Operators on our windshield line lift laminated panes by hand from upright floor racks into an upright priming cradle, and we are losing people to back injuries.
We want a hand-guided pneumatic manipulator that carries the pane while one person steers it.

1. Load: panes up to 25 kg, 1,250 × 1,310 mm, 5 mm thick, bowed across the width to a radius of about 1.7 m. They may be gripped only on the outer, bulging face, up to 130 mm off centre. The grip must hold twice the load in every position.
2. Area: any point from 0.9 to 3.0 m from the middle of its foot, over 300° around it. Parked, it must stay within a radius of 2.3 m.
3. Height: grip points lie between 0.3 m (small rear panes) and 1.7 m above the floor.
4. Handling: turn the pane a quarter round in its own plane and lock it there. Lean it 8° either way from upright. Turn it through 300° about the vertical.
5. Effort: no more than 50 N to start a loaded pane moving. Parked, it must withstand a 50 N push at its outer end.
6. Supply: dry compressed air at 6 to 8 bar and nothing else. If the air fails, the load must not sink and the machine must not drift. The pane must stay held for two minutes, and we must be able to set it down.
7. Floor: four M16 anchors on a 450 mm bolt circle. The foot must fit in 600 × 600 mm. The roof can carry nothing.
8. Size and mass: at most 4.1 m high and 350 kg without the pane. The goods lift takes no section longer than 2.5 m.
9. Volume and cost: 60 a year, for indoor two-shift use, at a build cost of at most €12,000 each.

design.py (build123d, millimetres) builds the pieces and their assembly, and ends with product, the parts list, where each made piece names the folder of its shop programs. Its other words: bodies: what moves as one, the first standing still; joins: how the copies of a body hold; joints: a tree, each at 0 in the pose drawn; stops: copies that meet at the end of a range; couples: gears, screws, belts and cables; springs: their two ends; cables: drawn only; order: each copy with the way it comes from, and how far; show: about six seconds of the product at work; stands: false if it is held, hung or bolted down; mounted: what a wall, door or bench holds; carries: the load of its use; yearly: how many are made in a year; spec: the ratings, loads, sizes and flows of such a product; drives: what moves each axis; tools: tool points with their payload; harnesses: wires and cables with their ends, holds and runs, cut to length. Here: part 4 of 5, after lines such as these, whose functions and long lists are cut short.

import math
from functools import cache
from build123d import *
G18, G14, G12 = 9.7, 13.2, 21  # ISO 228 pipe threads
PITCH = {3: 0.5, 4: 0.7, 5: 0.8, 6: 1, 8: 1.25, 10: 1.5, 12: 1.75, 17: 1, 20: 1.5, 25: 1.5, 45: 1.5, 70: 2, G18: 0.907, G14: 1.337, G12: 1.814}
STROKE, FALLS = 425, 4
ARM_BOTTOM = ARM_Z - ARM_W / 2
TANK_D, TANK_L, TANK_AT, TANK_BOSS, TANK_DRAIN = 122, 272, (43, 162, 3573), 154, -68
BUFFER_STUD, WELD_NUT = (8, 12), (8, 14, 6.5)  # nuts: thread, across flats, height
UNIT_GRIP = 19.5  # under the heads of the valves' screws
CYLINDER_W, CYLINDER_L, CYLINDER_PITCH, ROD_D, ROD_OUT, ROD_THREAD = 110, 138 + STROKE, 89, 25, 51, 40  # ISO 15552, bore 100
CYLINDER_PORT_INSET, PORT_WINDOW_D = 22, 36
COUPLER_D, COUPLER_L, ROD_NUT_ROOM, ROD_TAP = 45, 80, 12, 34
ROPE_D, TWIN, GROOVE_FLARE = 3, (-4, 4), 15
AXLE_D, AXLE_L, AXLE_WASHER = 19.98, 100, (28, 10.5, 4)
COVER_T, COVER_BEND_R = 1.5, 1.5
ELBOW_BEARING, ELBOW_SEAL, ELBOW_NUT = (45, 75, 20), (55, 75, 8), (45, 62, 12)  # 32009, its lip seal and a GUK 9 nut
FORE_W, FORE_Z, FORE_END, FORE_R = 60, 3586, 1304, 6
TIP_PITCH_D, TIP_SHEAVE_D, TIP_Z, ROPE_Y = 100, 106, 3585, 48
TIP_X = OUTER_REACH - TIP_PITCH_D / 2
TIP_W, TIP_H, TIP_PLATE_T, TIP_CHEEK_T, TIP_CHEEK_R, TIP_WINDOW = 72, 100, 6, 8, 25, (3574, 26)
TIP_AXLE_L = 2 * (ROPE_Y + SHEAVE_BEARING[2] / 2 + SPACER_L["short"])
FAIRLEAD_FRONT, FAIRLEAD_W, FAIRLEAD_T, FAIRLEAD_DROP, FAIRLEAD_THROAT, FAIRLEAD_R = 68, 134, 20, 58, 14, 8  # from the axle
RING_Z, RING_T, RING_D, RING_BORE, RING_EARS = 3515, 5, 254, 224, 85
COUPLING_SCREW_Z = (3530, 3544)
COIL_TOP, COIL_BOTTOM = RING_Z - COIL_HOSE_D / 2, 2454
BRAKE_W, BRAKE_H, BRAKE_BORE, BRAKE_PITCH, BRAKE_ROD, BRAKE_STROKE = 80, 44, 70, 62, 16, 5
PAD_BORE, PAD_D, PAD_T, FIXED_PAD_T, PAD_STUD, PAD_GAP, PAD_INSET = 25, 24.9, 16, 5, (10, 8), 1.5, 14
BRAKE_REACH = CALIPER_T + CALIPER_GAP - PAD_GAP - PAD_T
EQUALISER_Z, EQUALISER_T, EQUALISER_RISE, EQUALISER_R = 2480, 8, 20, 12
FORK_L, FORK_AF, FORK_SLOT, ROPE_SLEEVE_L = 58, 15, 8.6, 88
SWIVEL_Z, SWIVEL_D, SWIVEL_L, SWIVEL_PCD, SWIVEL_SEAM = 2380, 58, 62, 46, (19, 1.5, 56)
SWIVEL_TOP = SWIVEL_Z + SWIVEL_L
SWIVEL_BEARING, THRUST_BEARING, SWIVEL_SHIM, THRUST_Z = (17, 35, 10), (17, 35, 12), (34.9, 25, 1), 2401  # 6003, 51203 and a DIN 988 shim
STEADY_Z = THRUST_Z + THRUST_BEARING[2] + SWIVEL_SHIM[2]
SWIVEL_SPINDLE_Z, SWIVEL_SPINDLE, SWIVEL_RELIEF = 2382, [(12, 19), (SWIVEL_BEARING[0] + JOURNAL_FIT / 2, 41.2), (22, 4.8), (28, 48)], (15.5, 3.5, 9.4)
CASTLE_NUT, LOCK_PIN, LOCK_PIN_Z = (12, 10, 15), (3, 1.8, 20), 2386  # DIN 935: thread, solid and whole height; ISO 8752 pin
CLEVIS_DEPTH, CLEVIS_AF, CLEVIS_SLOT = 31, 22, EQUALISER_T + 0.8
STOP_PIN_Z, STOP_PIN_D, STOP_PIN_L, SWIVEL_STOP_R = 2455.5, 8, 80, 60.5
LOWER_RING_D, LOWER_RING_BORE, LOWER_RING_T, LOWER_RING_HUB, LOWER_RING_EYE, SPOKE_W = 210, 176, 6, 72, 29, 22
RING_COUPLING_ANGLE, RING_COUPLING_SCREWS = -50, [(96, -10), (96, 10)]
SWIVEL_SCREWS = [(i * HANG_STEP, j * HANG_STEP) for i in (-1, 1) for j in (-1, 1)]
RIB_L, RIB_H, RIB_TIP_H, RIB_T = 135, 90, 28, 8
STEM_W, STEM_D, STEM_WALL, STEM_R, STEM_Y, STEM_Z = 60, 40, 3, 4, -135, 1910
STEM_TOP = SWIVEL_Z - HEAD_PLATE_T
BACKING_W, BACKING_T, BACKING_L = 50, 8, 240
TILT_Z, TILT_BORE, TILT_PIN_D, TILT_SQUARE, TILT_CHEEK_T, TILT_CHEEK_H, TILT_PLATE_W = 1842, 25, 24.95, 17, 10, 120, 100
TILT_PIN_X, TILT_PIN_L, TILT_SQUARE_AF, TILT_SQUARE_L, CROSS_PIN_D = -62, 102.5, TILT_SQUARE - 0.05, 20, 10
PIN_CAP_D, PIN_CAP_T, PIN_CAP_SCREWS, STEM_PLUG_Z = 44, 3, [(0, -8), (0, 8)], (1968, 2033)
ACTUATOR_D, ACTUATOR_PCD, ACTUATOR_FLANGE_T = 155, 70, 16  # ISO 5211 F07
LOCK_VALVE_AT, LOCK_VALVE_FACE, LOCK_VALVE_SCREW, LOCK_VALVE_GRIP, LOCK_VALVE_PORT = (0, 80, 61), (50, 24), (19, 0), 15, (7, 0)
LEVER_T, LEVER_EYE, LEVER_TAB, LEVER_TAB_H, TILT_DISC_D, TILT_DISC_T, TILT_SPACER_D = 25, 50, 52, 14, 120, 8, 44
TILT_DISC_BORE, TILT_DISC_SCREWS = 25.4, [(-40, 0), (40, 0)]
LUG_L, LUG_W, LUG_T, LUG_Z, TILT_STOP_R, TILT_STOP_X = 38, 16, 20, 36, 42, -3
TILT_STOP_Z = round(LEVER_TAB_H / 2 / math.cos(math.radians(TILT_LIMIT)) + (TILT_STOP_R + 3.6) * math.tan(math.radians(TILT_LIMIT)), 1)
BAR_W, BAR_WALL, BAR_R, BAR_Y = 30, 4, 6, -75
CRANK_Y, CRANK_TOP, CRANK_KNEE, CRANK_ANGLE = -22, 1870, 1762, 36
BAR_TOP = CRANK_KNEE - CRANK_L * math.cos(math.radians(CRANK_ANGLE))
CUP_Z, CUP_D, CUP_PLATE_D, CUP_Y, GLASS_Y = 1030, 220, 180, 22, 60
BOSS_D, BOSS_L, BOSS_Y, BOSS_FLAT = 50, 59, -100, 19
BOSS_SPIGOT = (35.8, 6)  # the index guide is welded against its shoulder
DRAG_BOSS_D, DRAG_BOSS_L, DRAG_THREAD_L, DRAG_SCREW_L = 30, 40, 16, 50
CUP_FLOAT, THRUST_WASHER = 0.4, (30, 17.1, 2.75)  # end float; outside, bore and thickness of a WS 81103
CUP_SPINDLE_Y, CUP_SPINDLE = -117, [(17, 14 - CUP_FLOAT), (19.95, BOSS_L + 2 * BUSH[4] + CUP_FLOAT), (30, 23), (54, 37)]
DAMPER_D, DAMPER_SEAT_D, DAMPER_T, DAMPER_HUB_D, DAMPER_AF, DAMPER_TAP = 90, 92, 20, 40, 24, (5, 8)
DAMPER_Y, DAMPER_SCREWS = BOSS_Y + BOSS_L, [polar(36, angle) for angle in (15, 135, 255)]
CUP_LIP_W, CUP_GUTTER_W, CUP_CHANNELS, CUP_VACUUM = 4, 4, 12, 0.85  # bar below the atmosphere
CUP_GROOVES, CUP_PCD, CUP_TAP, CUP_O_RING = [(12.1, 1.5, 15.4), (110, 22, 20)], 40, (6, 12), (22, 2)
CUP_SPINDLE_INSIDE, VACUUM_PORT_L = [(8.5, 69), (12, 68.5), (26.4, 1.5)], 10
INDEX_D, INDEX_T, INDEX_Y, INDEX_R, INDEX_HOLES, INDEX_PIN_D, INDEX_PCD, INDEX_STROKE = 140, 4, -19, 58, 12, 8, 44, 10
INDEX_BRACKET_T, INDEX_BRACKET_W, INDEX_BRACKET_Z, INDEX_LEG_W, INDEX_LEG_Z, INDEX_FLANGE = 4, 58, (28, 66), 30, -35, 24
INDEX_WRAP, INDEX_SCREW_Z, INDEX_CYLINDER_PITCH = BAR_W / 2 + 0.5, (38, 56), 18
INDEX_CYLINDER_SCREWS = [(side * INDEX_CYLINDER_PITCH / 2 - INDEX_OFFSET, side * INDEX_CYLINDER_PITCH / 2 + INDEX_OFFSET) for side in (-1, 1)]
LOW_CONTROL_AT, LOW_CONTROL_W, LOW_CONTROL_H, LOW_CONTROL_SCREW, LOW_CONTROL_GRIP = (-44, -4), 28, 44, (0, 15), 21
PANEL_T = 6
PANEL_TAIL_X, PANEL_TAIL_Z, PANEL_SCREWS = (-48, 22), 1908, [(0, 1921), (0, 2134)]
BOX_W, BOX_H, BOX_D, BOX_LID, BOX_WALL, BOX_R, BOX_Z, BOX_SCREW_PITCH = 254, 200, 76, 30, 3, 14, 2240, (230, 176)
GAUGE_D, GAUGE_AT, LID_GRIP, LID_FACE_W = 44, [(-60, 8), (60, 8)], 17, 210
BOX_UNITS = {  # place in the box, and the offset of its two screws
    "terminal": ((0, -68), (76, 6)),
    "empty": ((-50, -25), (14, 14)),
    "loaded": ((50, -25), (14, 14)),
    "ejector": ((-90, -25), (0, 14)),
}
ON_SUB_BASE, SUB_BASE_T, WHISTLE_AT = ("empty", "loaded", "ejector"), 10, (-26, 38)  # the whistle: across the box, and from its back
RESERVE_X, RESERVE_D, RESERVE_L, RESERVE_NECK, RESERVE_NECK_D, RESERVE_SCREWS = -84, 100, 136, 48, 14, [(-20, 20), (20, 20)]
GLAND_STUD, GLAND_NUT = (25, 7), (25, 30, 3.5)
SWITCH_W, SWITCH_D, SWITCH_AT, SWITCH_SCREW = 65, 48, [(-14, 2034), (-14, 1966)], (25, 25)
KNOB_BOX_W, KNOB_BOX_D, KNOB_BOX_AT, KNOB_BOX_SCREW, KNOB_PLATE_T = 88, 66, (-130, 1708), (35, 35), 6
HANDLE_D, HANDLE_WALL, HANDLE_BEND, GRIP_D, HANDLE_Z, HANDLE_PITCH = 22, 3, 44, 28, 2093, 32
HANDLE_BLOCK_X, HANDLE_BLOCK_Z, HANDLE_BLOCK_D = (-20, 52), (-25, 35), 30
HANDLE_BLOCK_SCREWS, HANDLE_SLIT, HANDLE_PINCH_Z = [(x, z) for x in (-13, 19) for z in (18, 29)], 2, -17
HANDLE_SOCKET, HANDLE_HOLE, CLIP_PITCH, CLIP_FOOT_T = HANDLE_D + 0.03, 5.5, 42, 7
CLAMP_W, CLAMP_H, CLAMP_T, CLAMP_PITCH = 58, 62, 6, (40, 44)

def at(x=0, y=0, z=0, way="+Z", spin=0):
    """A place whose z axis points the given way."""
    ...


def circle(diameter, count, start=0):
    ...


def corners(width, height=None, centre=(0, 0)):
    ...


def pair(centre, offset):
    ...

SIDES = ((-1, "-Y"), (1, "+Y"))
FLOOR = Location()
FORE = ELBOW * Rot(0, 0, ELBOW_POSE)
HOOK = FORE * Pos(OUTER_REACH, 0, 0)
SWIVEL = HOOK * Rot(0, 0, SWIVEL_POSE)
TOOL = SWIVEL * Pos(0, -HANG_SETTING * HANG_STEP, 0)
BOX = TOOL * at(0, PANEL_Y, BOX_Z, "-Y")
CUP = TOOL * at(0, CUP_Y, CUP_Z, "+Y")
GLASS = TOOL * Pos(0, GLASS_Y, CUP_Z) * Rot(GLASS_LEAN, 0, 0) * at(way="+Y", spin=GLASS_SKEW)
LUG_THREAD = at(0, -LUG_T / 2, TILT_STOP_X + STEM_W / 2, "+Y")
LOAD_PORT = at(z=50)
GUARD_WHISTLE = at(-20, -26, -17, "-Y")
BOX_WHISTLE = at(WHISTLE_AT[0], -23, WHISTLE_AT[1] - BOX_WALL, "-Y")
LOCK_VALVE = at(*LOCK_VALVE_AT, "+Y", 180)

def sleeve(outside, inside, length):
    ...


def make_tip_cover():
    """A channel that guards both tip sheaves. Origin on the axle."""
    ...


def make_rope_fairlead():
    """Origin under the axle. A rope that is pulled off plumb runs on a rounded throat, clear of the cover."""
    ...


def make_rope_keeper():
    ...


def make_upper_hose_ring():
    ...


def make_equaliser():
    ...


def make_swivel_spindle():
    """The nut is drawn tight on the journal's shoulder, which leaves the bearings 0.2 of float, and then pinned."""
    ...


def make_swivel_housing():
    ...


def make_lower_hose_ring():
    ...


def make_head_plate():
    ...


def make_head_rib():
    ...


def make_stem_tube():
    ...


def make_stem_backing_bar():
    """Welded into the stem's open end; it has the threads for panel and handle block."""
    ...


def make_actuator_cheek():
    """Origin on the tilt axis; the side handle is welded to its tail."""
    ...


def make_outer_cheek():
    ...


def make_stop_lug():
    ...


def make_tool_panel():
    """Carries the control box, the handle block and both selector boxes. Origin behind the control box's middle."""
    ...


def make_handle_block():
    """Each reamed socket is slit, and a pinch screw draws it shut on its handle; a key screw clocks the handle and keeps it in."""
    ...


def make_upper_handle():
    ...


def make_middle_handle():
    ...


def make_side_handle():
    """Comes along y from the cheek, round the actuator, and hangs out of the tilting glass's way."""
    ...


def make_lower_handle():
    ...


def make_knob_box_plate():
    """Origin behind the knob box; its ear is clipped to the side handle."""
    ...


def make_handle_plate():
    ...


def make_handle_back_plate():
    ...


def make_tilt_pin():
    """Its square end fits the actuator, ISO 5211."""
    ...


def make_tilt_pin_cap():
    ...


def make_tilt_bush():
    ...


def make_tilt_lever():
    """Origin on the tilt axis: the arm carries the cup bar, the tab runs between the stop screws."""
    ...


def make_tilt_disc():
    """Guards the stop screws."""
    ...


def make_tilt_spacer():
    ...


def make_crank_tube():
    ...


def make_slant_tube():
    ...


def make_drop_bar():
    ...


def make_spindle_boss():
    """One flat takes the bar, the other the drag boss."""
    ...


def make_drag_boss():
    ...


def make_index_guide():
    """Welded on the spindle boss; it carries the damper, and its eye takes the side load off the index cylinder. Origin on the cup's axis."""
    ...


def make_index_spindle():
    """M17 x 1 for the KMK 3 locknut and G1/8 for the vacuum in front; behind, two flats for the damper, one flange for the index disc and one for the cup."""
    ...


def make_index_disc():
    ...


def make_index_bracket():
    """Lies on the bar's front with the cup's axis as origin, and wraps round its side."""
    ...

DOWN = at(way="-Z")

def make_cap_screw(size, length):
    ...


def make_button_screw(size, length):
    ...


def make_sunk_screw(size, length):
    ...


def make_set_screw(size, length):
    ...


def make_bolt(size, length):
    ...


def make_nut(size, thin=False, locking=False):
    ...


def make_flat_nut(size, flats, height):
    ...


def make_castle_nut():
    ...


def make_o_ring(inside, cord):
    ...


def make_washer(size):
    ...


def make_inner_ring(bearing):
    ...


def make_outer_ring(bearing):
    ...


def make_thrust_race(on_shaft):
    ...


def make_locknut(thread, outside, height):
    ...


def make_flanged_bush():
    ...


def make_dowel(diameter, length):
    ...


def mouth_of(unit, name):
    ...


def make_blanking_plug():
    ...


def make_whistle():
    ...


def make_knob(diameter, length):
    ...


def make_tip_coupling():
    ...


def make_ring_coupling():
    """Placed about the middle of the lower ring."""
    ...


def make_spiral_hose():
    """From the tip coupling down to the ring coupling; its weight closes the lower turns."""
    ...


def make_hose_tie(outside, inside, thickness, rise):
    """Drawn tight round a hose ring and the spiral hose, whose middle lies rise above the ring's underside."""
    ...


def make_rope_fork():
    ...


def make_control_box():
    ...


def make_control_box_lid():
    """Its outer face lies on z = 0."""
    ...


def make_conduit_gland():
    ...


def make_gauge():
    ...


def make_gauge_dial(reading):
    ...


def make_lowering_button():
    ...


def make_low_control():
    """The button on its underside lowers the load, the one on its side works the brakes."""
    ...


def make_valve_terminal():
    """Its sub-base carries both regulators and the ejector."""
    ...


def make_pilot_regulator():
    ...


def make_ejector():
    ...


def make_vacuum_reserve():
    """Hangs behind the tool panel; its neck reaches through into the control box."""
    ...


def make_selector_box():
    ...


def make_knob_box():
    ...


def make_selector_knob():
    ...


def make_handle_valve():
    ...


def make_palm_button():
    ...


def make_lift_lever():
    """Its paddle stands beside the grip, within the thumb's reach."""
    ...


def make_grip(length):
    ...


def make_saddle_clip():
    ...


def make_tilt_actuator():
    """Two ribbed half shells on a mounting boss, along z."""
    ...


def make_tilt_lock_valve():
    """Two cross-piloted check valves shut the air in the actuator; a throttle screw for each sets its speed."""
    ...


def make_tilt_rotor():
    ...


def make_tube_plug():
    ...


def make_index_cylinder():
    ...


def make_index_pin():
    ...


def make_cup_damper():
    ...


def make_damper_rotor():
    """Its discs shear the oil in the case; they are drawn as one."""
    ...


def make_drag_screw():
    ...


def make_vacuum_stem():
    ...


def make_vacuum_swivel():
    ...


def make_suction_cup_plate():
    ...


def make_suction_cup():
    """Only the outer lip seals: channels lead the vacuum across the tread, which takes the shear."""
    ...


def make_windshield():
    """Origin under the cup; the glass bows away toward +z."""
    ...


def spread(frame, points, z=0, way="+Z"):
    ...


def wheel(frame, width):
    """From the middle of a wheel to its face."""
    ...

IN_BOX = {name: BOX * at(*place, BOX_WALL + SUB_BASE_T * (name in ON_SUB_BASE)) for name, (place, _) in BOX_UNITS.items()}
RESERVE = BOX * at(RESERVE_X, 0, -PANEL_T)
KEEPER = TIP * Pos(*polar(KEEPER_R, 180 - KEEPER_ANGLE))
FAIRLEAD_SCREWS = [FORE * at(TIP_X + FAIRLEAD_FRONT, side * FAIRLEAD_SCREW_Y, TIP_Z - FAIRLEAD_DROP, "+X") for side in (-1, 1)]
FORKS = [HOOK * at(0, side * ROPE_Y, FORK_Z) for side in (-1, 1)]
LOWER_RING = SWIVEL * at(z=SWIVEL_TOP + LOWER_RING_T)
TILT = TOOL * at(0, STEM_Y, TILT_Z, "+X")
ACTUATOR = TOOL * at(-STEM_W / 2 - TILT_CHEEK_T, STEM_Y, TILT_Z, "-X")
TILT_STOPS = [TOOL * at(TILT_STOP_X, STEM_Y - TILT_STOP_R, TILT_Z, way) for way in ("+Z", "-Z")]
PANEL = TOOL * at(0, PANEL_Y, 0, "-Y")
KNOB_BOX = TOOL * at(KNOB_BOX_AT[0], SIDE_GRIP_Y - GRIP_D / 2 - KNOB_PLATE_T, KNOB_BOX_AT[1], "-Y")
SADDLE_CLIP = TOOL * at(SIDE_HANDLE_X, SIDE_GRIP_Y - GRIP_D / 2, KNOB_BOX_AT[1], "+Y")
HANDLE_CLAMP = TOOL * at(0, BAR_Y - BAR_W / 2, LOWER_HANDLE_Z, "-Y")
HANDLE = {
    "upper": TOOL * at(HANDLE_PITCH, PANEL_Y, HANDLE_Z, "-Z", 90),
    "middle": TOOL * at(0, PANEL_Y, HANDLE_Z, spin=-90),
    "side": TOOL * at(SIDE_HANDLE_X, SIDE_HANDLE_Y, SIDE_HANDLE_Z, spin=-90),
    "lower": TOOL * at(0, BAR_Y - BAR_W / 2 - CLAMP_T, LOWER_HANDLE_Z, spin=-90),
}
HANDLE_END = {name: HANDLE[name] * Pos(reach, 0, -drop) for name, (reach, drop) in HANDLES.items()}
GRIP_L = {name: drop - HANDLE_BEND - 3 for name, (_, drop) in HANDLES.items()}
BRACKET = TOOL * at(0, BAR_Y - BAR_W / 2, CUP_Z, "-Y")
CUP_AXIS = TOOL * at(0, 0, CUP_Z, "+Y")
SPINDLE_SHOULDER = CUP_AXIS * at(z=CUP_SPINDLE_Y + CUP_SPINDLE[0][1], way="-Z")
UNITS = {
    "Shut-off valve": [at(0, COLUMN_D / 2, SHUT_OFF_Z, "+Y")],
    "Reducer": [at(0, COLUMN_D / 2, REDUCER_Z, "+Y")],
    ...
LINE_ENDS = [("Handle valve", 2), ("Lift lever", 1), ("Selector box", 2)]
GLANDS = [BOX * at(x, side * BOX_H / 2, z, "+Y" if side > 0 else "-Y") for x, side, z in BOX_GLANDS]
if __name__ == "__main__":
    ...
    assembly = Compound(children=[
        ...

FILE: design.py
        *[FORE * at(TIP_X + AXLE_D / 2 + 16, side * (TIP_W - TIP_CHEEK_T) / 2, TIP_Z, "+X") * make_set_screw(4, 16) for side in (-1, 1)],  # Axle set screw
        FORE * at(TIP_X, 0, TIP_Z) * make_tip_cover(),  # Tip cover-1
        *[FORE * at(TIP_X, side * (TIP_AXLE_L / 2 + COVER_T), TIP_Z, way) * make_button_screw(6, 10) for side, way in SIDES],  # Tip screw
        wheel(KEEPER, TIP_AXLE_L) * make_rope_keeper(),  # Rope keeper-1
        *[KEEPER * at(way=way) * Pos(0, 0, TIP_AXLE_L / 2 + COVER_T) * make_button_screw(4, 8) for way in ("-Z", "+Z")],  # Keeper screw
        FORE * at(TIP_X, 0, TIP_Z - FAIRLEAD_DROP - FAIRLEAD_T / 2) * make_rope_fairlead(),  # Rope fairlead-1
        *[p * make_washer(4) for p in FAIRLEAD_SCREWS],  # Fairlead washer
        *[p * at(z=0.8) * make_cap_screw(4, 50) for p in FAIRLEAD_SCREWS],  # Fairlead screw
        HOOK * at(z=RING_Z) * make_upper_hose_ring(),  # Upper hose ring-1
        UNITS["Tip coupling"][0] * make_tip_coupling(),  # Tip coupling-1
        *[FORE * at(FORE_END, 0, z, "-X") * make_cap_screw(5, 12) for z in COUPLING_SCREW_Z],  # Tip coupling screw
        Pos(HOOK.position) * make_spiral_hose(),  # Spiral hose-1
        *[Pos(HOOK.position) * at(z=RING_Z, spin=a) * make_hose_tie(RING_D, RING_BORE, RING_T, COIL_TOP - RING_Z) for a in (135, 45)],  # Upper hose tie
        *[Pos(HOOK.position) * at(z=SWIVEL_TOP, spin=a) * make_hose_tie(LOWER_RING_D, LOWER_RING_BORE, LOWER_RING_T, COIL_BOTTOM - SWIVEL_TOP) for a in (45, -45)],  # Lower hose tie

        *[p * make_rope_fork() for p in FORKS],  # Rope fork
        *[p * at(z=FORK_L) * sleeve(11, ROPE_D + 0.2, ROPE_SLEEVE_L) for p in FORKS],  # Rope sleeve
        *[p * at(FORK_AF / 2, way="+X") * make_bolt(6, 25) for p in FORKS],  # Fork bolt
        *[p * at(-FORK_AF / 2, way="-X") * make_nut(6, locking=True) for p in FORKS],  # Fork nut
        HOOK * at(-EQUALISER_T / 2, 0, EQUALISER_Z, "+X") * make_equaliser(),  # Equaliser-1
        HOOK * at(CLEVIS_AF / 2, 0, EQUALISER_Z, "+X") * make_bolt(10, 35),  # Equaliser bolt-1
        HOOK * at(-CLEVIS_AF / 2, 0, EQUALISER_Z, "-X") * make_nut(10, locking=True),  # Equaliser nut-1
        HOOK * at(z=SWIVEL_SPINDLE_Z) * make_swivel_spindle(),  # Swivel spindle-1
        HOOK * at(-SWIVEL_SPINDLE[-1][0] / 2, 0, STOP_PIN_Z, "+X") * make_dowel(STOP_PIN_D, STOP_PIN_L),  # Swivel stop pin-1
        HOOK * at(z=SWIVEL_TOP, way="-Z") * make_inner_ring(SWIVEL_BEARING),  # Swivel bearing inner-1
        HOOK * at(z=SWIVEL_TOP, way="-Z") * make_outer_ring(SWIVEL_BEARING),  # Swivel bearing outer-1
        HOOK * at(z=THRUST_Z) * make_thrust_race(True),  # Thrust shaft race-1
        HOOK * at(z=THRUST_Z + THRUST_BEARING[2] / 2) * make_thrust_race(False),  # Thrust housing race-1
        HOOK * at(z=STEADY_Z, way="-Z") * sleeve(*SWIVEL_SHIM),  # Swivel shim-1
        HOOK * at(z=STEADY_Z) * make_inner_ring(SWIVEL_BEARING),  # Steady bearing inner-1
        HOOK * at(z=STEADY_Z) * make_outer_ring(SWIVEL_BEARING),  # Steady bearing outer-1
        HOOK * at(z=THRUST_Z, way="-Z") * make_washer(12),  # Swivel washer-1
        HOOK * at(z=THRUST_Z - 2.5, way="-Z") * make_castle_nut(),  # Swivel nut-1
        HOOK * at(-LOCK_PIN[2] / 2, 0, LOCK_PIN_Z, "+X") * sleeve(*LOCK_PIN),  # Swivel lock pin-1
        SWIVEL * at(z=SWIVEL_Z) * make_swivel_housing(),  # Swivel housing-1
        *[p * make_cap_screw(6, 25) for p in spread(SWIVEL, SWIVEL_SCREWS, STEM_TOP, "-Z")],  # Swivel screw
        SWIVEL * at(z=SWIVEL_TOP) * make_lower_hose_ring(),  # Lower hose ring-1
        *[p * make_button_screw(5, 12) for p in spread(LOWER_RING, circle(SWIVEL_PCD, 4, 45)) + spread(UNITS["Ring coupling"][0], RING_COUPLING_SCREWS, 6)],  # Ring screw
        LOWER_RING * at(-SWIVEL_STOP_R) * make_cap_screw(8, 16),  # Swivel stop screw-1
        LOWER_RING * at(-SWIVEL_STOP_R, 0, -LOWER_RING_T, "-Z") * make_nut(8, locking=True),  # Swivel stop nut-1
        UNITS["Ring coupling"][0] * make_ring_coupling(),  # Ring coupling-1

        TOOL * at(z=STEM_TOP) * make_head_plate(),  # Head plate-1
        TOOL * at(-RIB_T / 2, STEM_Y + STEM_D / 2, STEM_TOP, "+X") * make_head_rib(),  # Head rib-1
        TOOL * at(0, STEM_Y, STEM_Z) * make_stem_tube(),  # Stem tube-1
        TOOL * at(0, STEM_Y - STEM_D / 2 + STEM_WALL + BACKING_T / 2, STEM_Z) * make_stem_backing_bar(),  # Stem backing bar-1
        *[TOOL * at(STEM_W / 2, STEM_Y, z, "+X") * make_button_screw(4, 6) for z in STEM_PLUG_Z],  # Stem screw
        TILT * at(z=-STEM_W / 2 - TILT_CHEEK_T) * make_actuator_cheek(),  # Actuator cheek-1
        TILT * at(z=STEM_W / 2) * make_outer_cheek(),  # Outer cheek-1
        *[p * at(-TILT_STOP_X - STEM_W / 2, 0, LUG_Z, "+X") * make_stop_lug() for p in TILT_STOPS],  # Stop lug

        *[p * at(z=TILT_STOP_Z + 40) * make_bolt(8, 40) for p in TILT_STOPS],  # Tilt stop screw
        *[p * at(z=LUG_Z + LUG_T / 2) * make_nut(8, thin=True) for p in TILT_STOPS],  # Tilt stop nut
        BOX * at(z=-PANEL_T) * make_tool_panel(),  # Tool panel-1
        *[p * make_button_screw(6, 16) for p in spread(PANEL, PANEL_SCREWS)],  # Panel screw
        BOX * make_control_box(),  # Control box-1
        BOX * at(z=BOX_D + BOX_LID, way="-Z", spin=180) * make_control_box_lid(),  # Control box lid-1
        *[p * make_cap_screw(4, 25) for p in spread(BOX, corners(*BOX_SCREW_PITCH), BOX_D + LID_GRIP)],  # Lid screw
        *[p * make_conduit_gland() for p in GLANDS],  # Conduit gland
        *[p * at(z=-BOX_WALL, way="-Z") * make_flat_nut(*GLAND_NUT) for p in GLANDS],  # Gland nut
        UNITS["Gauge"][0] * make_gauge(),  # Gauge-1
        UNITS["Gauge"][0] * make_gauge_dial(0.6),  # Gauge dial-1
        UNITS["Vacuum gauge"][0] * make_gauge(),  # Vacuum gauge-1
        UNITS["Vacuum gauge"][0] * make_gauge_dial(1 - CUP_VACUUM),  # Vacuum gauge dial-1
        UNITS["Lowering button"][0] * make_lowering_button(),  # Lowering button-1
        IN_BOX["terminal"] * make_valve_terminal(),  # Valve terminal-1
        *[IN_BOX[name] * make_pilot_regulator() for name in ("empty", "loaded")],  # Pilot regulator
        IN_BOX["ejector"] * make_ejector(),  # Ejector-1
        IN_BOX["terminal"] * BOX_WHISTLE * make_whistle(),  # Vacuum whistle-1
        RESERVE * make_vacuum_reserve(),  # Vacuum reserve-1
        *[p * make_cap_screw(5, 20) for p in spread(RESERVE, RESERVE_SCREWS, PANEL_T + BOX_WALL)],  # Reserve screw
        *[p * make_cap_screw(5, 25) for p in spread(BOX, pair(*BOX_UNITS["terminal"]), UNIT_GRIP)],  # Box unit screw
        *[p * make_cap_screw(5, 35) for name in ON_SUB_BASE for p in spread(BOX, pair(*BOX_UNITS[name]), UNIT_GRIP + SUB_BASE_T)],  # Sub-base screw
        *[p * make_selector_box() for p in UNITS["Selector box"]],  # Selector box
        *[p * at(z=SWITCH_D) * make_selector_knob() for p in UNITS["Selector box"]],  # Selector knob
        *[p * make_cap_screw(4, 25) for place in SWITCH_AT for p in spread(PANEL, pair(place, SWITCH_SCREW), UNIT_GRIP)],  # Selector screw
        PANEL * at(0, HANDLE_Z) * make_handle_block(),  # Handle block-1
        *[p * make_cap_screw(6, 45) for p in spread(PANEL * at(0, HANDLE_Z), HANDLE_BLOCK_SCREWS, HANDLE_BLOCK_D)],  # Block screw
        *[PANEL * at(x, HANDLE_Z + HANDLE_PINCH_Z, HANDLE_BLOCK_D / 2, way) * make_cap_screw(8, 35) for x, way in zip(HANDLE_BLOCK_X, ("-X", "+X"))],  # Handle screw
        *[PANEL * at(x, HANDLE_Z + HANDLE_BLOCK_Z[1], HANDLE_BLOCK_D / 2, "+Y") * make_cap_screw(5, 30) for x in (0, HANDLE_PITCH)],  # Handle key screw
        HANDLE["upper"] * make_upper_handle(),  # Upper handle-1
        HANDLE["middle"] * make_middle_handle(),  # Middle handle-1
        HANDLE["side"] * make_side_handle(),  # Side handle-1
        HANDLE["lower"] * make_lower_handle(),  # Lower handle-1
        HANDLE_END["upper"] * make_grip(GRIP_L["upper"]),  # Upper grip-1
        HANDLE_END["middle"] * make_grip(GRIP_L["middle"]),  # Middle grip-1
        HANDLE_END["side"] * make_grip(GRIP_L["side"]),  # Side grip-1
        HANDLE_END["lower"] * make_grip(GRIP_L["lower"]),  # Lower grip-1
        *[p * make_handle_valve() for p in UNITS["Handle valve"]],  # Handle valve
        UNITS["Palm button"][0] * make_palm_button(),  # Palm button-1
        UNITS["Lift lever"][0] * make_lift_lever(),  # Lift lever-1
        *[UNITS[name][k - 1] * mouth_of(name, "out") * make_blanking_plug() for name, k in LINE_ENDS],  # Blanking plug
        KNOB_BOX * at(z=-KNOB_PLATE_T) * make_knob_box_plate(),  # Knob box plate-1
        KNOB_BOX * make_knob_box(),  # Knob box-1
        KNOB_BOX * at(z=KNOB_BOX_D) * make_knob(26, 30),  # Trim knob-1
        *[p * make_cap_screw(4, 25) for p in spread(KNOB_BOX, pair((0, 0), KNOB_BOX_SCREW), UNIT_GRIP)],  # Knob box screw
        SADDLE_CLIP * make_saddle_clip(),  # Saddle clip-1
        *[p * make_button_screw(5, 12) for p in spread(SADDLE_CLIP, pair((0, 0), (CLIP_PITCH / 2, 0)), CLIP_FOOT_T)],  # Saddle clip screw

        ACTUATOR * make_tilt_actuator(),  # Tilt actuator-1
        ACTUATOR * make_tilt_rotor(),  # Tilt rotor-1
        UNITS["Tilt lock valve"][0] * make_tilt_lock_valve(),  # Tilt lock valve-1
        *[p * make_cap_screw(5, 25) for p in spread(UNITS["Tilt lock valve"][0], pair((0, 0), LOCK_VALVE_SCREW), LOCK_VALVE_GRIP)],  # Lock valve screw
        *[p * make_cap_screw(8, 25) for p in spread(TILT, circle(ACTUATOR_PCD, 4, 45), -STEM_W / 2)],  # Actuator screw
        *[TILT * at(z=side * (STEM_W / 2 + TILT_CHEEK_T), way=way) * make_tilt_bush() for side, way in ((-1, "+Z"), (1, "-Z"))],  # Tilt bush
        TILT * at(z=TILT_PIN_X) * make_tilt_pin(),  # Tilt pin-1
        TILT * at(z=TILT_PIN_X + TILT_PIN_L) * make_tilt_pin_cap(),  # Tilt pin cap-1
        *[p * make_button_screw(4, 10) for p in spread(TILT, PIN_CAP_SCREWS, TILT_PIN_X + TILT_PIN_L + PIN_CAP_T)],  # Pin cap screw
        TILT * at(0, -LEVER_EYE / 2, way="+Y") * sleeve(CROSS_PIN_D, CROSS_PIN_D / 2, LEVER_EYE),  # Cross pin-1
        TILT * at(z=-LEVER_T / 2) * make_tilt_lever(),  # Tilt lever-1
        TILT * at(z=LEVER_T / 2) * make_tilt_disc(),  # Tilt disc-1
        *[p * make_cap_screw(6, 16) for p in spread(TILT, TILT_DISC_SCREWS, LEVER_T / 2 + TILT_DISC_T)],  # Tilt disc screw
        TILT * at(z=-LEVER_T / 2 - TILT_DISC_T) * make_tilt_spacer(),  # Tilt spacer-1
        TOOL * at(0, CRANK_Y, CRANK_KNEE, spin=90) * make_crank_tube(),  # Crank tube-1
        TOOL * at(0, CRANK_Y, CRANK_TOP) * make_tube_plug(),  # Tube plug-1
        TOOL * at(0, BAR_Y, BAR_TOP, spin=90) * Rot(0, CRANK_ANGLE, 0) * make_slant_tube(),  # Slant tube-1
        TOOL * at(0, BAR_Y, CUP_Z + BOSS_FLAT, spin=90) * make_drop_bar(),  # Drop bar-1
        HANDLE_CLAMP * make_handle_plate(),  # Handle plate-1
        HANDLE_CLAMP * at(z=-BAR_W - CLAMP_T) * make_handle_back_plate(),  # Handle back plate-1
        *[p * make_cap_screw(6, 45) for p in spread(HANDLE_CLAMP, corners(*CLAMP_PITCH), CLAMP_T)],  # Handle clamp screw
        CUP_AXIS * at(z=BOSS_Y) * make_spindle_boss(),  # Spindle boss-1
        CUP_AXIS * at(-BOSS_FLAT, 0, BOSS_Y + BOSS_L / 2, "-X") * make_drag_boss(),  # Drag boss-1
        CUP_AXIS * at(z=DAMPER_Y - BOSS_SPIGOT[1]) * make_index_guide(),  # Index guide-1
        CUP_AXIS * at(z=DAMPER_Y) * make_cup_damper(),  # Cup damper-1
        CUP_AXIS * at(z=DAMPER_Y) * make_damper_rotor(),  # Damper rotor-1
        *[p * make_cap_screw(5, 12) for p in spread(CUP_AXIS, DAMPER_SCREWS, DAMPER_Y - BOSS_SPIGOT[1], "-Z")],  # Damper screw
        CUP_AXIS * at(-CUP_SPINDLE[1][0] / 2 - DRAG_SCREW_L, 0, BOSS_Y + BOSS_L / 2, "-X") * make_drag_screw(),  # Drag screw-1
        *[CUP_AXIS * p * make_flanged_bush() for p in (at(z=BOSS_Y, way="-Z"), at(z=BOSS_Y + BOSS_L))],  # Spindle bush
        CUP_AXIS * at(z=CUP_SPINDLE_Y) * make_index_spindle(),  # Index spindle-1
        SPINDLE_SHOULDER * sleeve(*THRUST_WASHER),  # Thrust washer-1
        SPINDLE_SHOULDER * at(z=THRUST_WASHER[2]) * make_locknut(17, 28, 9),  # Spindle locknut-1
        CUP_AXIS * at(z=INDEX_Y + INDEX_T, way="-Z") * make_index_disc(),  # Index disc-1
        *[p * make_sunk_screw(5, 12) for p in spread(CUP_AXIS, circle(INDEX_PCD, 4), INDEX_Y, "-Z")],  # Index disc screw
        BRACKET * make_index_bracket(),  # Index bracket-1
        *[BRACKET * at(0, z, INDEX_BRACKET_T) * make_button_screw(4, 8) for z in INDEX_SCREW_Z],  # Bracket screw
        UNITS["Index cylinder"][0] * make_index_cylinder(),  # Index cylinder-1
        UNITS["Index cylinder"][0] * make_index_pin(),  # Index pin-1
        *[p * make_cap_screw(4, 12) for p in spread(BRACKET, INDEX_CYLINDER_SCREWS, INDEX_BRACKET_T)],  # Index cylinder screw
        UNITS["Low control"][0] * make_low_control(),  # Low control-1
        *[p * make_cap_screw(4, 25) for p in spread(UNITS["Low control"][0], pair((0, 0), LOW_CONTROL_SCREW), LOW_CONTROL_GRIP)],  # Low control screw
        UNITS["Vacuum swivel"][0] * make_vacuum_swivel(),  # Vacuum swivel-1
        UNITS["Vacuum swivel"][0] * make_vacuum_stem(),  # Vacuum stem-1
        CUP * at(z=-CUP_SPINDLE_INSIDE[-1][1] / 2) * make_o_ring(*CUP_O_RING),  # Cup O-ring-1
        *[p * make_bolt(6, 16) for p in spread(CUP_AXIS, circle(CUP_PCD, 4, 45), CUP_SPINDLE_Y + sum(CUP_GROOVES[1][:2]), "-Z")],  # Cup bolt
        CUP * make_suction_cup_plate(),  # Suction cup plate-1
        CUP * make_suction_cup(),  # Suction cup-1
        GLASS * make_windshield(),  # Windshield-1
    ])


# ---- Parts list
ORANGE, GREY, ZINC = "#f24e08 paint", "#2b333b paint", "zinc steel"
S235, S355, C45, FREE_STEEL = "mild steel S235", "structural steel S355", "steel C45", "free-cutting steel 11SMnPb30"
ALLOY_STEEL, STAINLESS, BRONZE, ALUMINIUM, ACETAL = "alloy steel 42CrMo4", "stainless steel 304", "phosphor bronze", "aluminium 6061-T6", "acetal (POM)"
BLACK, PALE, RUBBER = "black plastic", "#d9d9db plastic", "black rubber"


def made(material, finish, *names):
    return {name: {"folder": name.lower().replace(" ", "_"), "material": material, "finish": finish} for name in names}


def standard(size, *names):
    return {name: {"bought": size, "finish": ZINC} for name in names}


def unit(name, grams, finish="aluminium", material="aluminium", threads=(), **more):
    return {"bought": name, "grams": grams, "finish": finish, "material": material, "threads": list(threads), **more}


def point(place, x=0, y=0, z=0):
    return [round(v, 3) for v in (place * Pos(x, y, z)).position]


def direction(place, x=0, y=0, z=1):
    return [round(v, 6) for v in ((place * Pos(x, y, z)).position - place.position).normalized()]


def thread(size, length, place=FLOOR, male=False):
    return {"male": male, "d": size, "pitch": PITCH[size], "from": point(place), "to": point(place, z=length)}


def stud(size, length):
    return [thread(size, length, DOWN, male=True)]


UNION = "rotary air union G1/2, 10 bar"
ELBOW_UNION = "four-passage cartridge rotary air union 30 x 50 with angled inlet, 10 bar"
LIFT_CYLINDER = f"low-friction pneumatic cylinder ISO 15552, bore 100, stroke {STROKE}"
BRAKE_CYLINDER = f"spring-applied brake cylinder, 1750 N, released by air at 5.5 bar, bore {BRAKE_BORE}, stroke {BRAKE_STROKE}"
INDEX_CYLINDER = "spring-extended pneumatic locking cylinder, bore 16, stroke 10"
DAMPER = "hollow-shaft viscous rotary damper 90 x 20, endless both ways, 80 N m s/rad, 50 N m"
AMPLIFIER = "pilot-operated precision relieving regulator G1/4 without constant bleed, 8 bar"
VANE_ACTUATOR = "pneumatic double-vane rotary actuator, 125 N m at 6 bar, ISO 5211 F07"
ENCLOSURE = "stock enclosure 254 x 200 x 106, drilled to order"
SELECTOR = "pneumatic selector valve in a 65 mm box"
TRIM = "balance trim regulator in an 88 mm box"
GAUGE = "panel gauge 40 mm, 0 to 10 bar, with clamp"
VACUUM_GAUGE = "panel vacuum gauge 40 mm, -1 to 0 bar, with clamp"
FORK = "swage fork with bend sleeve for 3 mm rope"
SUCTION_CUP = "suction cup 220 mm with non-marking seal, four M6 in its back"
VACUUM_SWIVEL = "rotary push-in elbow G1/8 for 8 mm tube"

PIECES = {
    **made(S235, GREY, "Base plate", "Gusset", "Column flange"),
    **made(S355, GREY, "Lower column tube", "Upper column tube"),
    **made(S355, ORANGE, "Slew hub", "Inner arm tube", "Saddle base", "Saddle cheek", "Stop bar", "End plate", "Nose floor", "Nose side", "Nose top",
           "Elbow hub", "Outer arm tube", "Guide base", "Stem tube", "Actuator cheek", "Stop lug", "Upper handle", "Middle handle", "Side handle",
           "Lower handle", "Tilt lever", "Crank tube", "Slant tube", "Drop bar", "Index guide"),
    **made(S235, ORANGE, "Disc carrier", "Tank strap", "Brake shelf", "Elbow shim", "Disc spacer", "Guide top", "Tip plate", "Tip cheek",
           "Upper hose ring", "Head plate", "Head rib", "Stem backing bar", "Outer cheek", "Knob box plate", "Handle plate", "Handle back plate",
           "Tilt disc", "Tilt spacer", "Tilt pin cap", "Spindle boss", "Drag boss"),
    **made(S355, ZINC, "Slew brake disc", "Elbow brake disc", "Stop collar", "Caliper plate"),
    **made(S235, ZINC, "Splice ring", "Brake caliper", "Cassette foot", "Cassette cheek", "Rope anchor", "Carriage block", "Equaliser"),
    **made(C45, "steel", "Slew spindle", "Seal sleeve", "Sheave axle", "Tip axle", "Guide pivot", "Caliper post"),
    **made(C45, ZINC, "Swivel spindle", "Swivel housing", "Index spindle"),
    **made(ALLOY_STEEL, "steel", "Elbow shaft", "Tilt pin"),
    **made(FREE_STEEL, ZINC, "Short spacer", "Middle spacer", "Long spacer", "Roller post", "Rope keeper", "Carriage keeper", "Cassette keeper"),
    **made(STAINLESS, "stainless steel", "Rear cover", "Tip cover", "Valve plate", "Lower hose ring", "Tool panel", "Index disc", "Index bracket"),
    **made(ALUMINIUM, "aluminium", "Elbow housing", "Handle block"),
    **made(ACETAL, BLACK, "Reeving sheave", "Tip sheave", "Guide roller", "Carriage slider", "Rope fairlead"),
    **made(BRONZE, "bronze", "Tilt bush"),

    **standard("ISO4017 M16x110", "Anchor bolt"),
    **standard("ISO4017 M12x60", "Flange bolt"),
    **standard("ISO4017 M10x35", "Equaliser bolt"),
    **standard("ISO4017 M8x30", "Disc bolt"),
    **standard("ISO4017 M8x40", "Tilt stop screw"),
    **standard("ISO4017 M6x25", "Fork bolt"),
    **standard("ISO4017 M6x16 with thread lock", "Cup bolt"),
    **standard("ISO4032 M16", "Anchor nut"),
    **standard("ISO4035 M20x1.5", "Rod nut"),
    **standard("ISO4035 M8", "Tilt stop nut"),
    **standard("ISO7040 M12", "Flange nut"),
    **standard("ISO7040 M10", "Equaliser nut"),
    **standard("ISO7040 M8", "Disc nut", "Swivel stop nut"),
    **standard("ISO7040 M6", "Stud nut", "Fork nut"),
    **standard("ISO7089 M16", "Anchor washer"),
    **standard("ISO7089 M12", "Flange washer", "Swivel washer"),
    **standard("ISO7089 M4", "Fairlead washer"),
    **standard("ISO4762 M12x35", "Spindle screw"),
    **standard("ISO4762 M10x60", "Hub clamp screw"),
    **standard("ISO4762 M10x55 with thread lock", "Post screw"),
    **standard("ISO4762 M10x35", "Housing screw"),
    **standard("ISO4762 M10x25", "Cylinder screw"),
    **standard("ISO4762 M10x20 with thread lock", "Axle screw"),
    **standard("ISO4762 M8x35 with thread lock", "Handle screw"),
    **standard("ISO4762 M8x25 with thread lock", "Actuator screw"),
    **standard("ISO4762 M8x16 with thread lock", "Tank screw"),
    **standard("ISO4762 M8x16", "Swivel stop screw"),
    **standard("ISO4762 M8x12 with thread lock", "Cassette screw"),
    **standard("ISO4762 M6x45 with thread lock", "Handle clamp screw", "Block screw", "Brake screw"),
    **standard("ISO4762 M6x30", "Collar screw"),
    **standard("ISO4762 M6x25 with thread lock", "Swivel screw"),
    **standard("ISO4762 M6x16", "Tilt disc screw"),
    **standard("ISO4762 M5x35", "Sub-base screw"),
    **standard("ISO4762 M5x30 with thread lock", "Handle key screw"),
    **standard("ISO4762 M5x25", "Shut-off screw", "Valve screw", "Box unit screw", "Lock valve screw"),
    **standard("ISO4762 M5x20 with nylon patch", "Reserve screw"),
    **standard("ISO4762 M5x12 with thread lock", "Tip coupling screw", "Damper screw"),
    **standard("ISO4762 M5x6 with thread lock", "Torque screw"),
    **standard("ISO4762 M4x50 with nylon patch", "Fairlead screw"),
    **standard("ISO4762 M4x25", "Lid screw", "Selector screw", "Knob box screw", "Low control screw"),
    **standard("ISO4762 M4x12", "Index cylinder screw"),
    **standard("ISO4762 M3x10 with thread lock", "Union screw"),
    **standard("ISO7380 M6x16 with thread lock", "Panel screw"),
    **standard("ISO7380 M6x10 with thread lock", "Tip screw"),
    **standard("ISO7380 M5x12 with thread lock", "Ring screw", "Saddle clip screw"),
    **standard("ISO7380 M5x10 with thread lock", "Cover screw"),
    **standard("ISO7380 M4x16 with thread lock", "Reeving keeper screw"),
    **standard("ISO7380 M4x10 with thread lock", "Valve plate screw", "Clip screw", "Pin cap screw"),
    **standard("ISO7380 M4x8 with thread lock", "Keeper screw", "Bracket screw"),
    **standard("ISO7380 M4x6 with thread lock", "Stem screw"),
    **standard("ISO10642 M8x40 with thread lock", "Caliper screw"),
    **standard("ISO10642 M8x25", "Carrier screw"),
    **standard("ISO10642 M6x30", "Elbow disc screw"),
    **standard("ISO10642 M5x12 with thread lock", "Index disc screw"),
    **standard("ISO4026 M4x16 with thread lock", "Axle set screw"),
    **standard("ISO2338 8x80", "Swivel stop pin"),
    **standard("BEARING 6204", "Sheave bearing outer", "Sheave bearing inner"),
    **standard("BEARING 6202", "Roller bearing outer", "Roller bearing inner"),
    **standard("BEARING 6003", "Swivel bearing outer", "Swivel bearing inner", "Steady bearing outer", "Steady bearing inner"),
    "Roller screw": {"bought": "ISO4762 M10x45", "finish": "blackened steel"},
    "Cup O-ring": {"bought": "ORING 22x2", "finish": RUBBER, "material": "rubber NBR"},

    "Slew bearing cup": unit("tapered roller bearing 32014, 70 x 110 x 25", 520, "steel", "steel"),
    "Slew bearing cone": unit("tapered roller bearing 32014, 70 x 110 x 25", 320, "steel", "steel"),
    "Elbow bearing outer": unit("tapered roller bearing 32009, 45 x 75 x 20", 210, "steel", "steel"),
    "Elbow bearing inner": unit("tapered roller bearing 32009, 45 x 75 x 20", 130, "steel", "steel"),
    "Thrust shaft race": unit("thrust ball bearing 51203, 17 x 35 x 12", 26, "steel", "steel"),
    "Thrust housing race": unit("thrust ball bearing 51203, 17 x 35 x 12", 26, "steel", "steel"),
    "Guide bush": unit("flanged sintered bronze bush 20 x 26 x 25", 42, "bronze", "sintered bronze"),
    "Spindle bush": unit("flanged sintered bronze bush 20 x 26 x 25", 42, "bronze", "sintered bronze"),
    "Lip seal": unit("shaft seal 80 x 110 x 10", 80, RUBBER, "rubber NBR"),
    "Elbow seal": unit("shaft seal 55 x 75 x 8", 30, RUBBER, "rubber NBR"),
    "Slew locknut": unit("self-locking slotted nut KMK 14, M70 x 2", 260, "steel", "steel", [thread(70, 14)]),
    "Elbow locknut": unit("nylon-insert slotted nut GUK 9, M45 x 1.5", 110, "steel", "steel", [thread(*ELBOW_NUT[::2])]),
    "Spindle locknut": unit("self-locking slotted nut KMK 3, M17 x 1", 22, "blackened steel", "steel", [thread(17, 9)]),
    "Buffer nut": unit("weld nut DIN 929 M8", 6, "steel", "steel", [thread(WELD_NUT[0], WELD_NUT[2])]),
    "Swivel nut": unit("castle nut DIN 935 M12, class 8", 18, ZINC, "steel", [thread(*CASTLE_NUT[:2])]),
    "Swivel lock pin": unit("slotted spring pin ISO 8752 3 x 20", 0.7, "blackened steel", "spring steel"),
    "Cross pin": unit("heavy-duty coiled spring pin ISO 8748 10 x 50", 22, "blackened steel", "spring steel"),
    "Swivel shim": unit("shim ring DIN 988 25 x 35 x 1", 3.7, "steel", "steel"),
    "Thrust washer": unit("hardened shaft washer WS 81103, 17 x 30 x 2.75", 10, "steel", "steel"),
    "Drag spring": unit("crest-to-crest wave spring 28 x 21, free length 13, 350 N at 8", 13, "stainless steel", "spring steel"),
    "Post washer": unit("hardened clamping washer DIN 6340 M10", 16, ZINC, "steel"),
    "Axle washer": unit("hardened clamping washer DIN 6340 M10", 16, ZINC, "steel"),
    "Sheave circlip": unit("circlip DIN 472 47 x 1.75", 7, "blackened steel", "spring steel", flexible=True),
    "Roller circlip": unit("circlip DIN 472 35 x 1.5", 4, "blackened steel", "spring steel", flexible=True),

    "Shut-off valve": unit("lockable 3/2 shut-off valve G1/2, 10 bar", 220),
    "Reducer": unit("push-in reducer 14 to 10 with foot", 30, BLACK, "PA6"),
    "Grommet": unit("grommet 10 x 16", 2, RUBBER, "rubber"),
    "Rotary union": unit(UNION, 300, "brass", "brass"),
    "Union rotor": unit(UNION, 100, "steel", "steel", [thread(G12, 12, male=True)]),
    "Elbow fitting": unit("push-in swivel elbow G1/4 for 10 mm tube", 25, BLACK, "PA6", stud(G14, 8)),
    "Long elbow fitting": unit("long push-in swivel elbow G1/4 for 10 mm tube", 35, BLACK, "PA6", stud(G14, 8)),
    "Reservoir": unit("air reservoir 3 litres, 11 bar", 2900, ORANGE, "steel", [
        thread(G14, 12, at(TANK_BOSS, way="-X")), thread(G14, 12, at(-TANK_BOSS, way="+X")),
        thread(G14, 10, at(TANK_DRAIN, 0, -TANK_D / 2 - 10)), thread(8, 8, at(z=ARM_BOTTOM - TANK_AT[2]))]),
    "Check valve": unit("angled check valve G1/4", 80, "chrome", "brass", [*stud(G14, 8), thread(G14, 10, at(48, 0, 16, "-X"))]),
    "Drain valve": unit("angled drain cock G1/4", 70, "chrome", "brass", [*stud(G14, 8), thread(G18, 8, at(50, 0, 16, "-X"))]),
    "Drain silencer": unit("silencer G1/8", 3, "white plastic", "HDPE", stud(G18, 6)),
    "Exhaust silencer": unit("silencer G1/4", 8, "white plastic", "HDPE", stud(G14, 6)),
    "Breather": unit("flat sintered breather G1/2", 25, "bronze", "sintered bronze", stud(G12, 6)),
    "Filter drain": unit("filter drain G1/8", 18, "brass", "brass", stud(G18, 6)),
    "Filter regulator": unit("filter regulator G1/4 with gauge, 40 micron, 8 bar", 550, threads=[thread(G14, 10, at(-8, 40, -16, "-Y")), thread(G18, 8, at(-26, 0, -48))]),
    "Amplifier": unit(AMPLIFIER, 650, threads=[thread(G14, 8, at(22, 84, -40, "-X"))]),
    "Amplifier knob": unit(AMPLIFIER, 20, BLACK, "PA6"),
    "Air failure valve": unit("pressure-sensing 3/2 valve with two outlets, normally shut, 5 bar", 280, threads=[thread(G18, 8, GUARD_WHISTLE * DOWN)]),
    **{f"{alarm} whistle": unit("pneumatic warning whistle G1/8", 12, threads=stud(G18, 6)) for alarm in ("Air failure", "Vacuum")},
    "Brake valve": unit("air-piloted push-on, push-off 3/2 valve module with its own inlet and a through port", 280),
    "Transfer tube": unit("module transfer tube 12 x 20 with two O-rings", 10, "brass", "brass"),
    "Manifold": unit("supply module with multi-tube socket", 220, threads=[thread(G14, 10, at(0, 44, -20, "-Y"))]),
    "Conduit clip": unit("conduit clip 13", 6, BLACK, "PA6"),
    "Tie mount": unit("adhesive cable tie mount 25 x 25", 2, BLACK, "PA6"),
    "Buffer": unit("rubber buffer 25 x 30, M8", 28, RUBBER, "rubber NR", stud(*BUFFER_STUD)),
    "Brake cylinder": unit(BRAKE_CYLINDER, 720),
    "Brake piston": unit(BRAKE_CYLINDER, 190, "steel", "steel", [thread(PAD_STUD[0], 12, at(z=BRAKE_H + BRAKE_REACH, way="-Z"))]),
    "Brake pad": unit("steel-backed friction pad 25 x 16, M10", 55, "blackened steel", "steel", stud(*PAD_STUD)),
    "Fixed pad": unit("steel-backed friction pad 25 x 5, M10", 16, "blackened steel", "steel", stud(*PAD_STUD)),
    "Lift cylinder": unit(LIFT_CYLINDER, 5800, threads=[
        *[thread(10, 18, at(x, y)) for x, y in corners(CYLINDER_PITCH)],
        *[thread(G12, 16, at(CYLINDER_W / 2, 0, z, "-X")) for z in (CYLINDER_PORT_INSET, CYLINDER_L - CYLINDER_PORT_INSET)]]),
    "Piston rod": unit(LIFT_CYLINDER, 2800, "chrome", "steel", [thread(20, ROD_THREAD, male=True)]),
    "Rod coupler": unit("self-aligning rod coupler M20 x 1.5", 700, ZINC, "steel", [thread(20, ROD_TAP), thread(20, ROD_THREAD, at(z=COUPLER_L), male=True)]),
    "Blocking valve": unit("piloted blocking valve G1/2 with flow fuse and G1/8 load port", 160, threads=[*stud(G12, 12), thread(G18, 8, LOAD_PORT * DOWN)]),
    "Bleed valve": unit("air-piloted 2/2 valve G1/8, 10 bar, normally shut, opened by 1.5 bar, with 1 mm throttle and manual override", 35, threads=stud(G18, 6)),
    "Rope stud": unit("swage stud M6 for 3 mm rope", 16, "stainless steel", STAINLESS, stud(6, 24)),
    "Rope fork": unit(FORK, 40, "stainless steel", STAINLESS),
    "Rope sleeve": unit(FORK, 8, BLACK, "PVC"),
    "Elbow union": unit(ELBOW_UNION, 130, "black paint"),
    "Elbow union rotor": unit(ELBOW_UNION, 110),
    "Tip coupling": unit("four-way multi-tube angle coupling", 110, BLACK, threads=[thread(5, 12, at(z=z - COIL_TOP, way="+X")) for z in COUPLING_SCREW_Z]),
    "Spiral hose": unit("self-retracting spiral hose, one 8 mm and three 4 mm tubes in a 20 mm sheath", 950, "#d6d6da plastic", "PA6", flexible=True),
    **{f"{ring} hose tie": unit("cable tie 7.6 x 150", 2, BLACK, "PA6", flexible=True) for ring in ("Upper", "Lower")},
    "Ring coupling": unit("four-way multi-tube coupling with foot", 90),

    "Control box": unit(ENCLOSURE, 480, PALE, "ABS", [thread(4, 12, at(x, y, BOX_D, "-Z")) for x, y in corners(*BOX_SCREW_PITCH)]),
    "Control box lid": unit(ENCLOSURE, 260, PALE, "ABS"),
    "Conduit gland": unit("conduit gland M25 x 1.5", 8, BLACK, "PA6", stud(*GLAND_STUD)),
    "Gland nut": unit("gland locknut M25 x 1.5", 8, "chrome", "brass", [thread(*GLAND_NUT[::2])]),
    "Gauge": unit(GAUGE, 55, BLACK, "ABS"),
    "Gauge dial": unit(GAUGE, 5, "white paint"),
    "Vacuum gauge": unit(VACUUM_GAUGE, 55, BLACK, "ABS"),
    "Vacuum gauge dial": unit(VACUUM_GAUGE, 5, "white paint"),
    "Lowering button": unit("panel 3/2 push valve 22 mm, with clamp and legend plate", 40, "chrome"),
    "Low control": unit("twin 3/2 push valve, face-mounted", 90),
    "Valve terminal": unit("pneumatic valve terminal on a sub-base: balance selector, summing relay, vacuum sensing, two-hand release, priority, shuttle, tilt and index valves", 1250,
                           threads=[thread(G18, 8, BOX_WHISTLE * DOWN)]),
    "Pilot regulator": unit("manifold-mounted precision regulator without constant bleed, 8 bar", 150),
    "Ejector": unit("manifold-mounted high-vacuum ejector, 0.9 bar, with filter, check valve and air-saving valve", 120),
    "Vacuum reserve": unit("vacuum reservoir 1 litre", 420, threads=[thread(5, 14, at(x, y, way="-Z")) for x, y in RESERVE_SCREWS]),
    "Blanking plug": unit("four-way blanking plug for 2 mm tubes", 0.4, BLACK, "PA6"),
    "Selector box": unit(SELECTOR, 130, "white plastic", "ABS"),
    "Selector knob": unit(SELECTOR, 12, BLACK, "ABS"),
    "Knob box": unit(TRIM, 300, PALE, "ABS"),
    "Trim knob": unit(TRIM, 12, "#4a1c1c plastic", "ABS"),
    "Handle valve": unit("clamp-on 3/2 push valve for 28 mm grips", 90, "chrome"),
    "Palm button": unit("clamp-on 3/2 palm valve for 28 mm grips", 70),
    "Lift lever": unit("clamp-on lever regulator for 28 mm grips, 0 to 0.8 bar, spring-centred at 0.4, worked by 10 N", 110),
    **{f"{name.capitalize()} grip": unit(f"rubber grip 22 x 28 x {length}", round(length / 4), "#26272a rubber", "rubber") for name, length in GRIP_L.items()},
    "Saddle clip": unit("saddle clip 28", 40, ZINC, "steel"),
    "Tilt actuator": unit(VANE_ACTUATOR, 1650, "#e6cf2e paint", threads=[
        *[thread(8, ACTUATOR_FLANGE_T, at(x, y)) for x, y in circle(ACTUATOR_PCD, 4, 45)],
        *[thread(5, 13, p) for p in spread(LOCK_VALVE, pair((0, 0), LOCK_VALVE_SCREW), way="-Z")]]),
    "Tilt lock valve": unit("face-mounted double piloted check valve with throttles, 10 bar", 120),
    "Tilt rotor": unit(VANE_ACTUATOR, 680, "steel", "steel"),
    "Tube plug": unit("tube plug 30 x 30", 5, BLACK, "LDPE"),
    "Drag screw": unit("knob screw M8 x 50 with nylon tip", 28, BLACK, "steel", stud(8, DRAG_SCREW_L)),
    "Index cylinder": unit(INDEX_CYLINDER, 85, threads=[thread(4, 12, at(x, y)) for x, y in corners(INDEX_CYLINDER_PITCH)]),
    "Index pin": unit(INDEX_CYLINDER, 25, "steel", "steel"),
    "Cup damper": unit(DAMPER, 230, threads=[thread(*DAMPER_TAP, at(x, y)) for x, y in DAMPER_SCREWS]),
    "Damper rotor": unit(DAMPER, 240, "steel", "steel"),

    "Vacuum swivel": unit(VACUUM_SWIVEL, 8, BLACK, "PA6"),
    "Vacuum stem": unit(VACUUM_SWIVEL, 16, "chrome", "brass", stud(G18, 7)),
    "Suction cup plate": unit(SUCTION_CUP, 560, threads=[thread(*CUP_TAP, at(x, y)) for x, y in circle(CUP_PCD, 4, 45)]),
    "Suction cup": unit(SUCTION_CUP, 300, "#9aa0ab rubber", "rubber NBR"),
    "Windshield": unit("laminated windshield 1250 x 1310", 20000, "#b4c2b2 clear", "glass", prop=True),
}
PIECES["Carriage block"]["threads"] = [thread(20, ROD_TAP)]
PIECES["Stop lug"]["threads"] = [thread(8, LUG_T, LUG_THREAD)]


def some(name, first=1, last=None):
    """Copies first to last of a piece; with one number, so many."""
    return [f"{name}-{k}" for k in (range(first, last + 1) if last else range(1, first + 1))]


def one(*names):
    return [f"{name}-1" for name in names]


def joined(how, *pairs):
    """Each pair is a copy and the copy or copies joined to it."""
    return [[other, copy, how] for copy, others in pairs for other in ([others] if isinstance(others, str) else others)]


# ---- Bodies and joints
SHEAVE_BODIES = ["rear sheave", "return sheave", "first carriage sheave", "second carriage sheave", "right tip sheave", "left tip sheave"]
SHEAVE_CARRIERS = ["inner arm", "inner arm", "carriage", "carriage", "outer arm", "outer arm"]
SHEAVE_COPIES = some("Reeving sheave", 4) + some("Tip sheave", 2)
ROLLER_BODIES = ["right guide roller", "left guide roller"]
BRAKED = ["slew", "elbow"]

BODIES = {
    "column": one("Base plate"),
    "inner arm": [
        *one("Slew spindle", "Seal sleeve", "Slew locknut", "Union rotor", "Inner arm tube", "Saddle base", "Stop bar", "Tank strap", "End plate",
             "Nose floor", "Nose top", "Brake shelf", "Rear cover", "Air failure whistle", "Transfer tube", "Reservoir", "Tank screw", "Check valve",
             "Drain valve", "Drain silencer", "Valve plate", "Filter regulator", "Filter drain", "Amplifier", "Amplifier knob", "Exhaust silencer",
             "Air failure valve", "Brake valve", "Manifold", "Lift cylinder", "Blocking valve", "Bleed valve", "Cassette foot", "Rope anchor", "Short spacer",
             "Long spacer", "Breather", "Elbow housing", "Elbow seal", "Elbow shim", "Torque screw", "Elbow union"),
        *some("Slew bearing cone", 2), *some("Spindle screw", 8), *some("Saddle cheek", 2), *some("Nose side", 2), *some("Buffer", 2),
        *some("Cover screw", 2), *some("Caliper post", 4), *some("Post washer", 4), *some("Post screw", 4), *some("Drag spring", 2), *some("Elbow fitting", 3),
        *some("Long elbow fitting", 2), *some("Valve plate screw", 4), *some("Valve screw", 10), *some("Conduit clip", 3), *some("Clip screw", 3),
        *some("Tie mount", 6), *some("Cylinder screw", 4), *some("Cassette cheek", 2), *some("Cassette screw", 4), *some("Rope stud", 2),
        *some("Stud nut", 2), *some("Sheave axle", 2), *some("Axle washer", 4), *some("Axle screw", 4), *some("Sheave bearing inner", 2), *some("Middle spacer", 2),
        *some("Housing screw", 5), *some("Elbow bearing outer", 2), *some("Buffer nut", 2), *some("Cassette keeper", 3), *some("Reeving keeper screw", 6)],
    "carriage": [*one("Piston rod", "Rod coupler", "Carriage block"), "Sheave axle-3", *some("Carriage slider", 2), *some("Axle washer", 5, 6), *some("Axle screw", 5, 6),
                 *some("Sheave bearing inner", 3, 4), *some("Short spacer", 2, 5), *some("Rod nut", 2), *some("Carriage keeper", 2), *some("Reeving keeper screw", 7, 10)],
    **{f"{axis} caliper": [*[f"{name}-{k}" for name in ("Caliper plate", "Brake caliper", "Fixed pad", "Brake cylinder")],
                           *some("Caliper screw", 2 * k - 1, 2 * k), *some("Brake screw", 4 * k - 3, 4 * k)] for k, axis in enumerate(BRAKED, 1)},
    **{f"{axis} brake": [f"Brake piston-{k}", f"Brake pad-{k}"] for k, axis in enumerate(BRAKED, 1)},
    "outer arm": [
        *one("Elbow shaft", "Elbow locknut", "Elbow brake disc", "Elbow hub", "Outer arm tube", "Guide bush", "Tip plate", "Tip axle", "Tip cover",
             "Rope keeper", "Upper hose ring", "Disc spacer", "Tip coupling", "Spiral hose", "Elbow union rotor", "Rope fairlead"),
        *some("Keeper screw", 2), *some("Union screw", 3), *some("Fairlead washer", 2), *some("Fairlead screw", 2),
        *some("Elbow bearing inner", 2), *some("Elbow disc screw", 4), *some("Hub clamp screw", 2), *some("Tip cheek", 2), *some("Tip screw", 2),
        *some("Tip coupling screw", 2), *some("Axle set screw", 2), *some("Upper hose tie", 2), *some("Sheave bearing inner", 5, 6), *some("Short spacer", 6, 9)],
    "rope guide": [*one("Guide pivot", "Guide base", "Guide top"), *some("Roller post", 4), *some("Roller screw", 2), *some("Roller bearing inner", 2)],
    **{body: [copy, f"Sheave bearing outer-{k}", f"Sheave circlip-{k}"] for k, (body, copy) in enumerate(zip(SHEAVE_BODIES, SHEAVE_COPIES), 1)},
    **{body: [f"Guide roller-{k}", f"Roller bearing outer-{k}", f"Roller circlip-{k}"] for k, body in enumerate(ROLLER_BODIES, 1)},
    "hook": [*one("Equaliser", "Equaliser bolt", "Equaliser nut", "Swivel spindle", "Swivel stop pin", "Swivel bearing inner", "Thrust shaft race",
                  "Steady bearing inner", "Swivel washer", "Swivel nut", "Swivel lock pin"),
             *some("Rope fork", 2), *some("Rope sleeve", 2), *some("Fork bolt", 2), *some("Fork nut", 2)],
    "tool": [
        *one("Swivel bearing outer", "Thrust housing race", "Swivel housing", "Lower hose ring", "Swivel stop screw", "Ring coupling", "Head plate",
             "Head rib", "Stem tube", "Actuator cheek", "Outer cheek", "Tool panel", "Control box", "Control box lid", "Valve terminal", "Ejector",
             "Vacuum reserve", "Handle block", "Upper handle", "Middle handle", "Side handle", "Upper grip", "Middle grip", "Side grip",
             "Palm button", "Lift lever", "Knob box plate", "Knob box", "Trim knob", "Saddle clip", "Tilt actuator", "Steady bearing outer", "Swivel stop nut",
             "Stem backing bar", "Swivel shim", "Gauge", "Gauge dial", "Vacuum gauge", "Vacuum gauge dial", "Lowering button", "Vacuum whistle", "Tilt lock valve"),
        *some("Swivel screw", 4), *some("Ring screw", 6), *some("Stop lug", 2), *some("Tilt stop screw", 2), *some("Tilt stop nut", 2),
        *some("Panel screw", 2), *some("Lid screw", 4), *some("Conduit gland", 2), *some("Sub-base screw", 6), *some("Reserve screw", 2),
        *some("Pilot regulator", 2), *some("Box unit screw", 2), *some("Selector box", 2), *some("Selector knob", 2), *some("Selector screw", 4),
        *some("Block screw", 4), *some("Handle screw", 2), *some("Handle valve", 3), *some("Knob box screw", 2), *some("Saddle clip screw", 2),
        *some("Actuator screw", 4), *some("Tilt bush", 2), *some("Tie mount", 7, 8), *some("Lower hose tie", 2), *some("Gland nut", 2),
        *some("Handle key screw", 2), *some("Stem screw", 2), *some("Lock valve screw", 2), *some("Blanking plug", 3)],
    "bar": [
        *one("Tilt rotor", "Tilt pin", "Cross pin", "Tilt lever", "Tilt disc", "Tilt spacer", "Crank tube", "Tube plug", "Slant tube", "Drop bar",
             "Handle plate", "Handle back plate", "Lower handle", "Lower grip", "Spindle boss", "Drag boss", "Drag screw", "Index bracket",
             "Index guide", "Cup damper", "Index cylinder", "Low control", "Vacuum swivel", "Tilt pin cap"),
        *some("Pin cap screw", 2), *some("Damper screw", 3), *some("Low control screw", 2),
        *some("Tilt disc screw", 2), *some("Handle clamp screw", 4), *some("Spindle bush", 2), *some("Bracket screw", 2), *some("Index cylinder screw", 2)],
    "index pin": one("Index pin"),
    # Only vacuum holds the windshield to this body
    "cup": [*one("Index spindle", "Spindle locknut", "Index disc", "Vacuum stem", "Cup O-ring", "Suction cup plate", "Suction cup", "Windshield"),
            *one("Thrust washer", "Damper rotor"), *some("Index disc screw", 4), *some("Cup bolt", 4)],
}


def joint(name, kind, on, moves, place, travel=None, **more):
    """A joint along the z axis of its place."""
    return {"name": name, "type": kind, "on": on, "moves": moves, "at": point(place), "axis": direction(place), **({"range": travel} if travel else {}), **more}
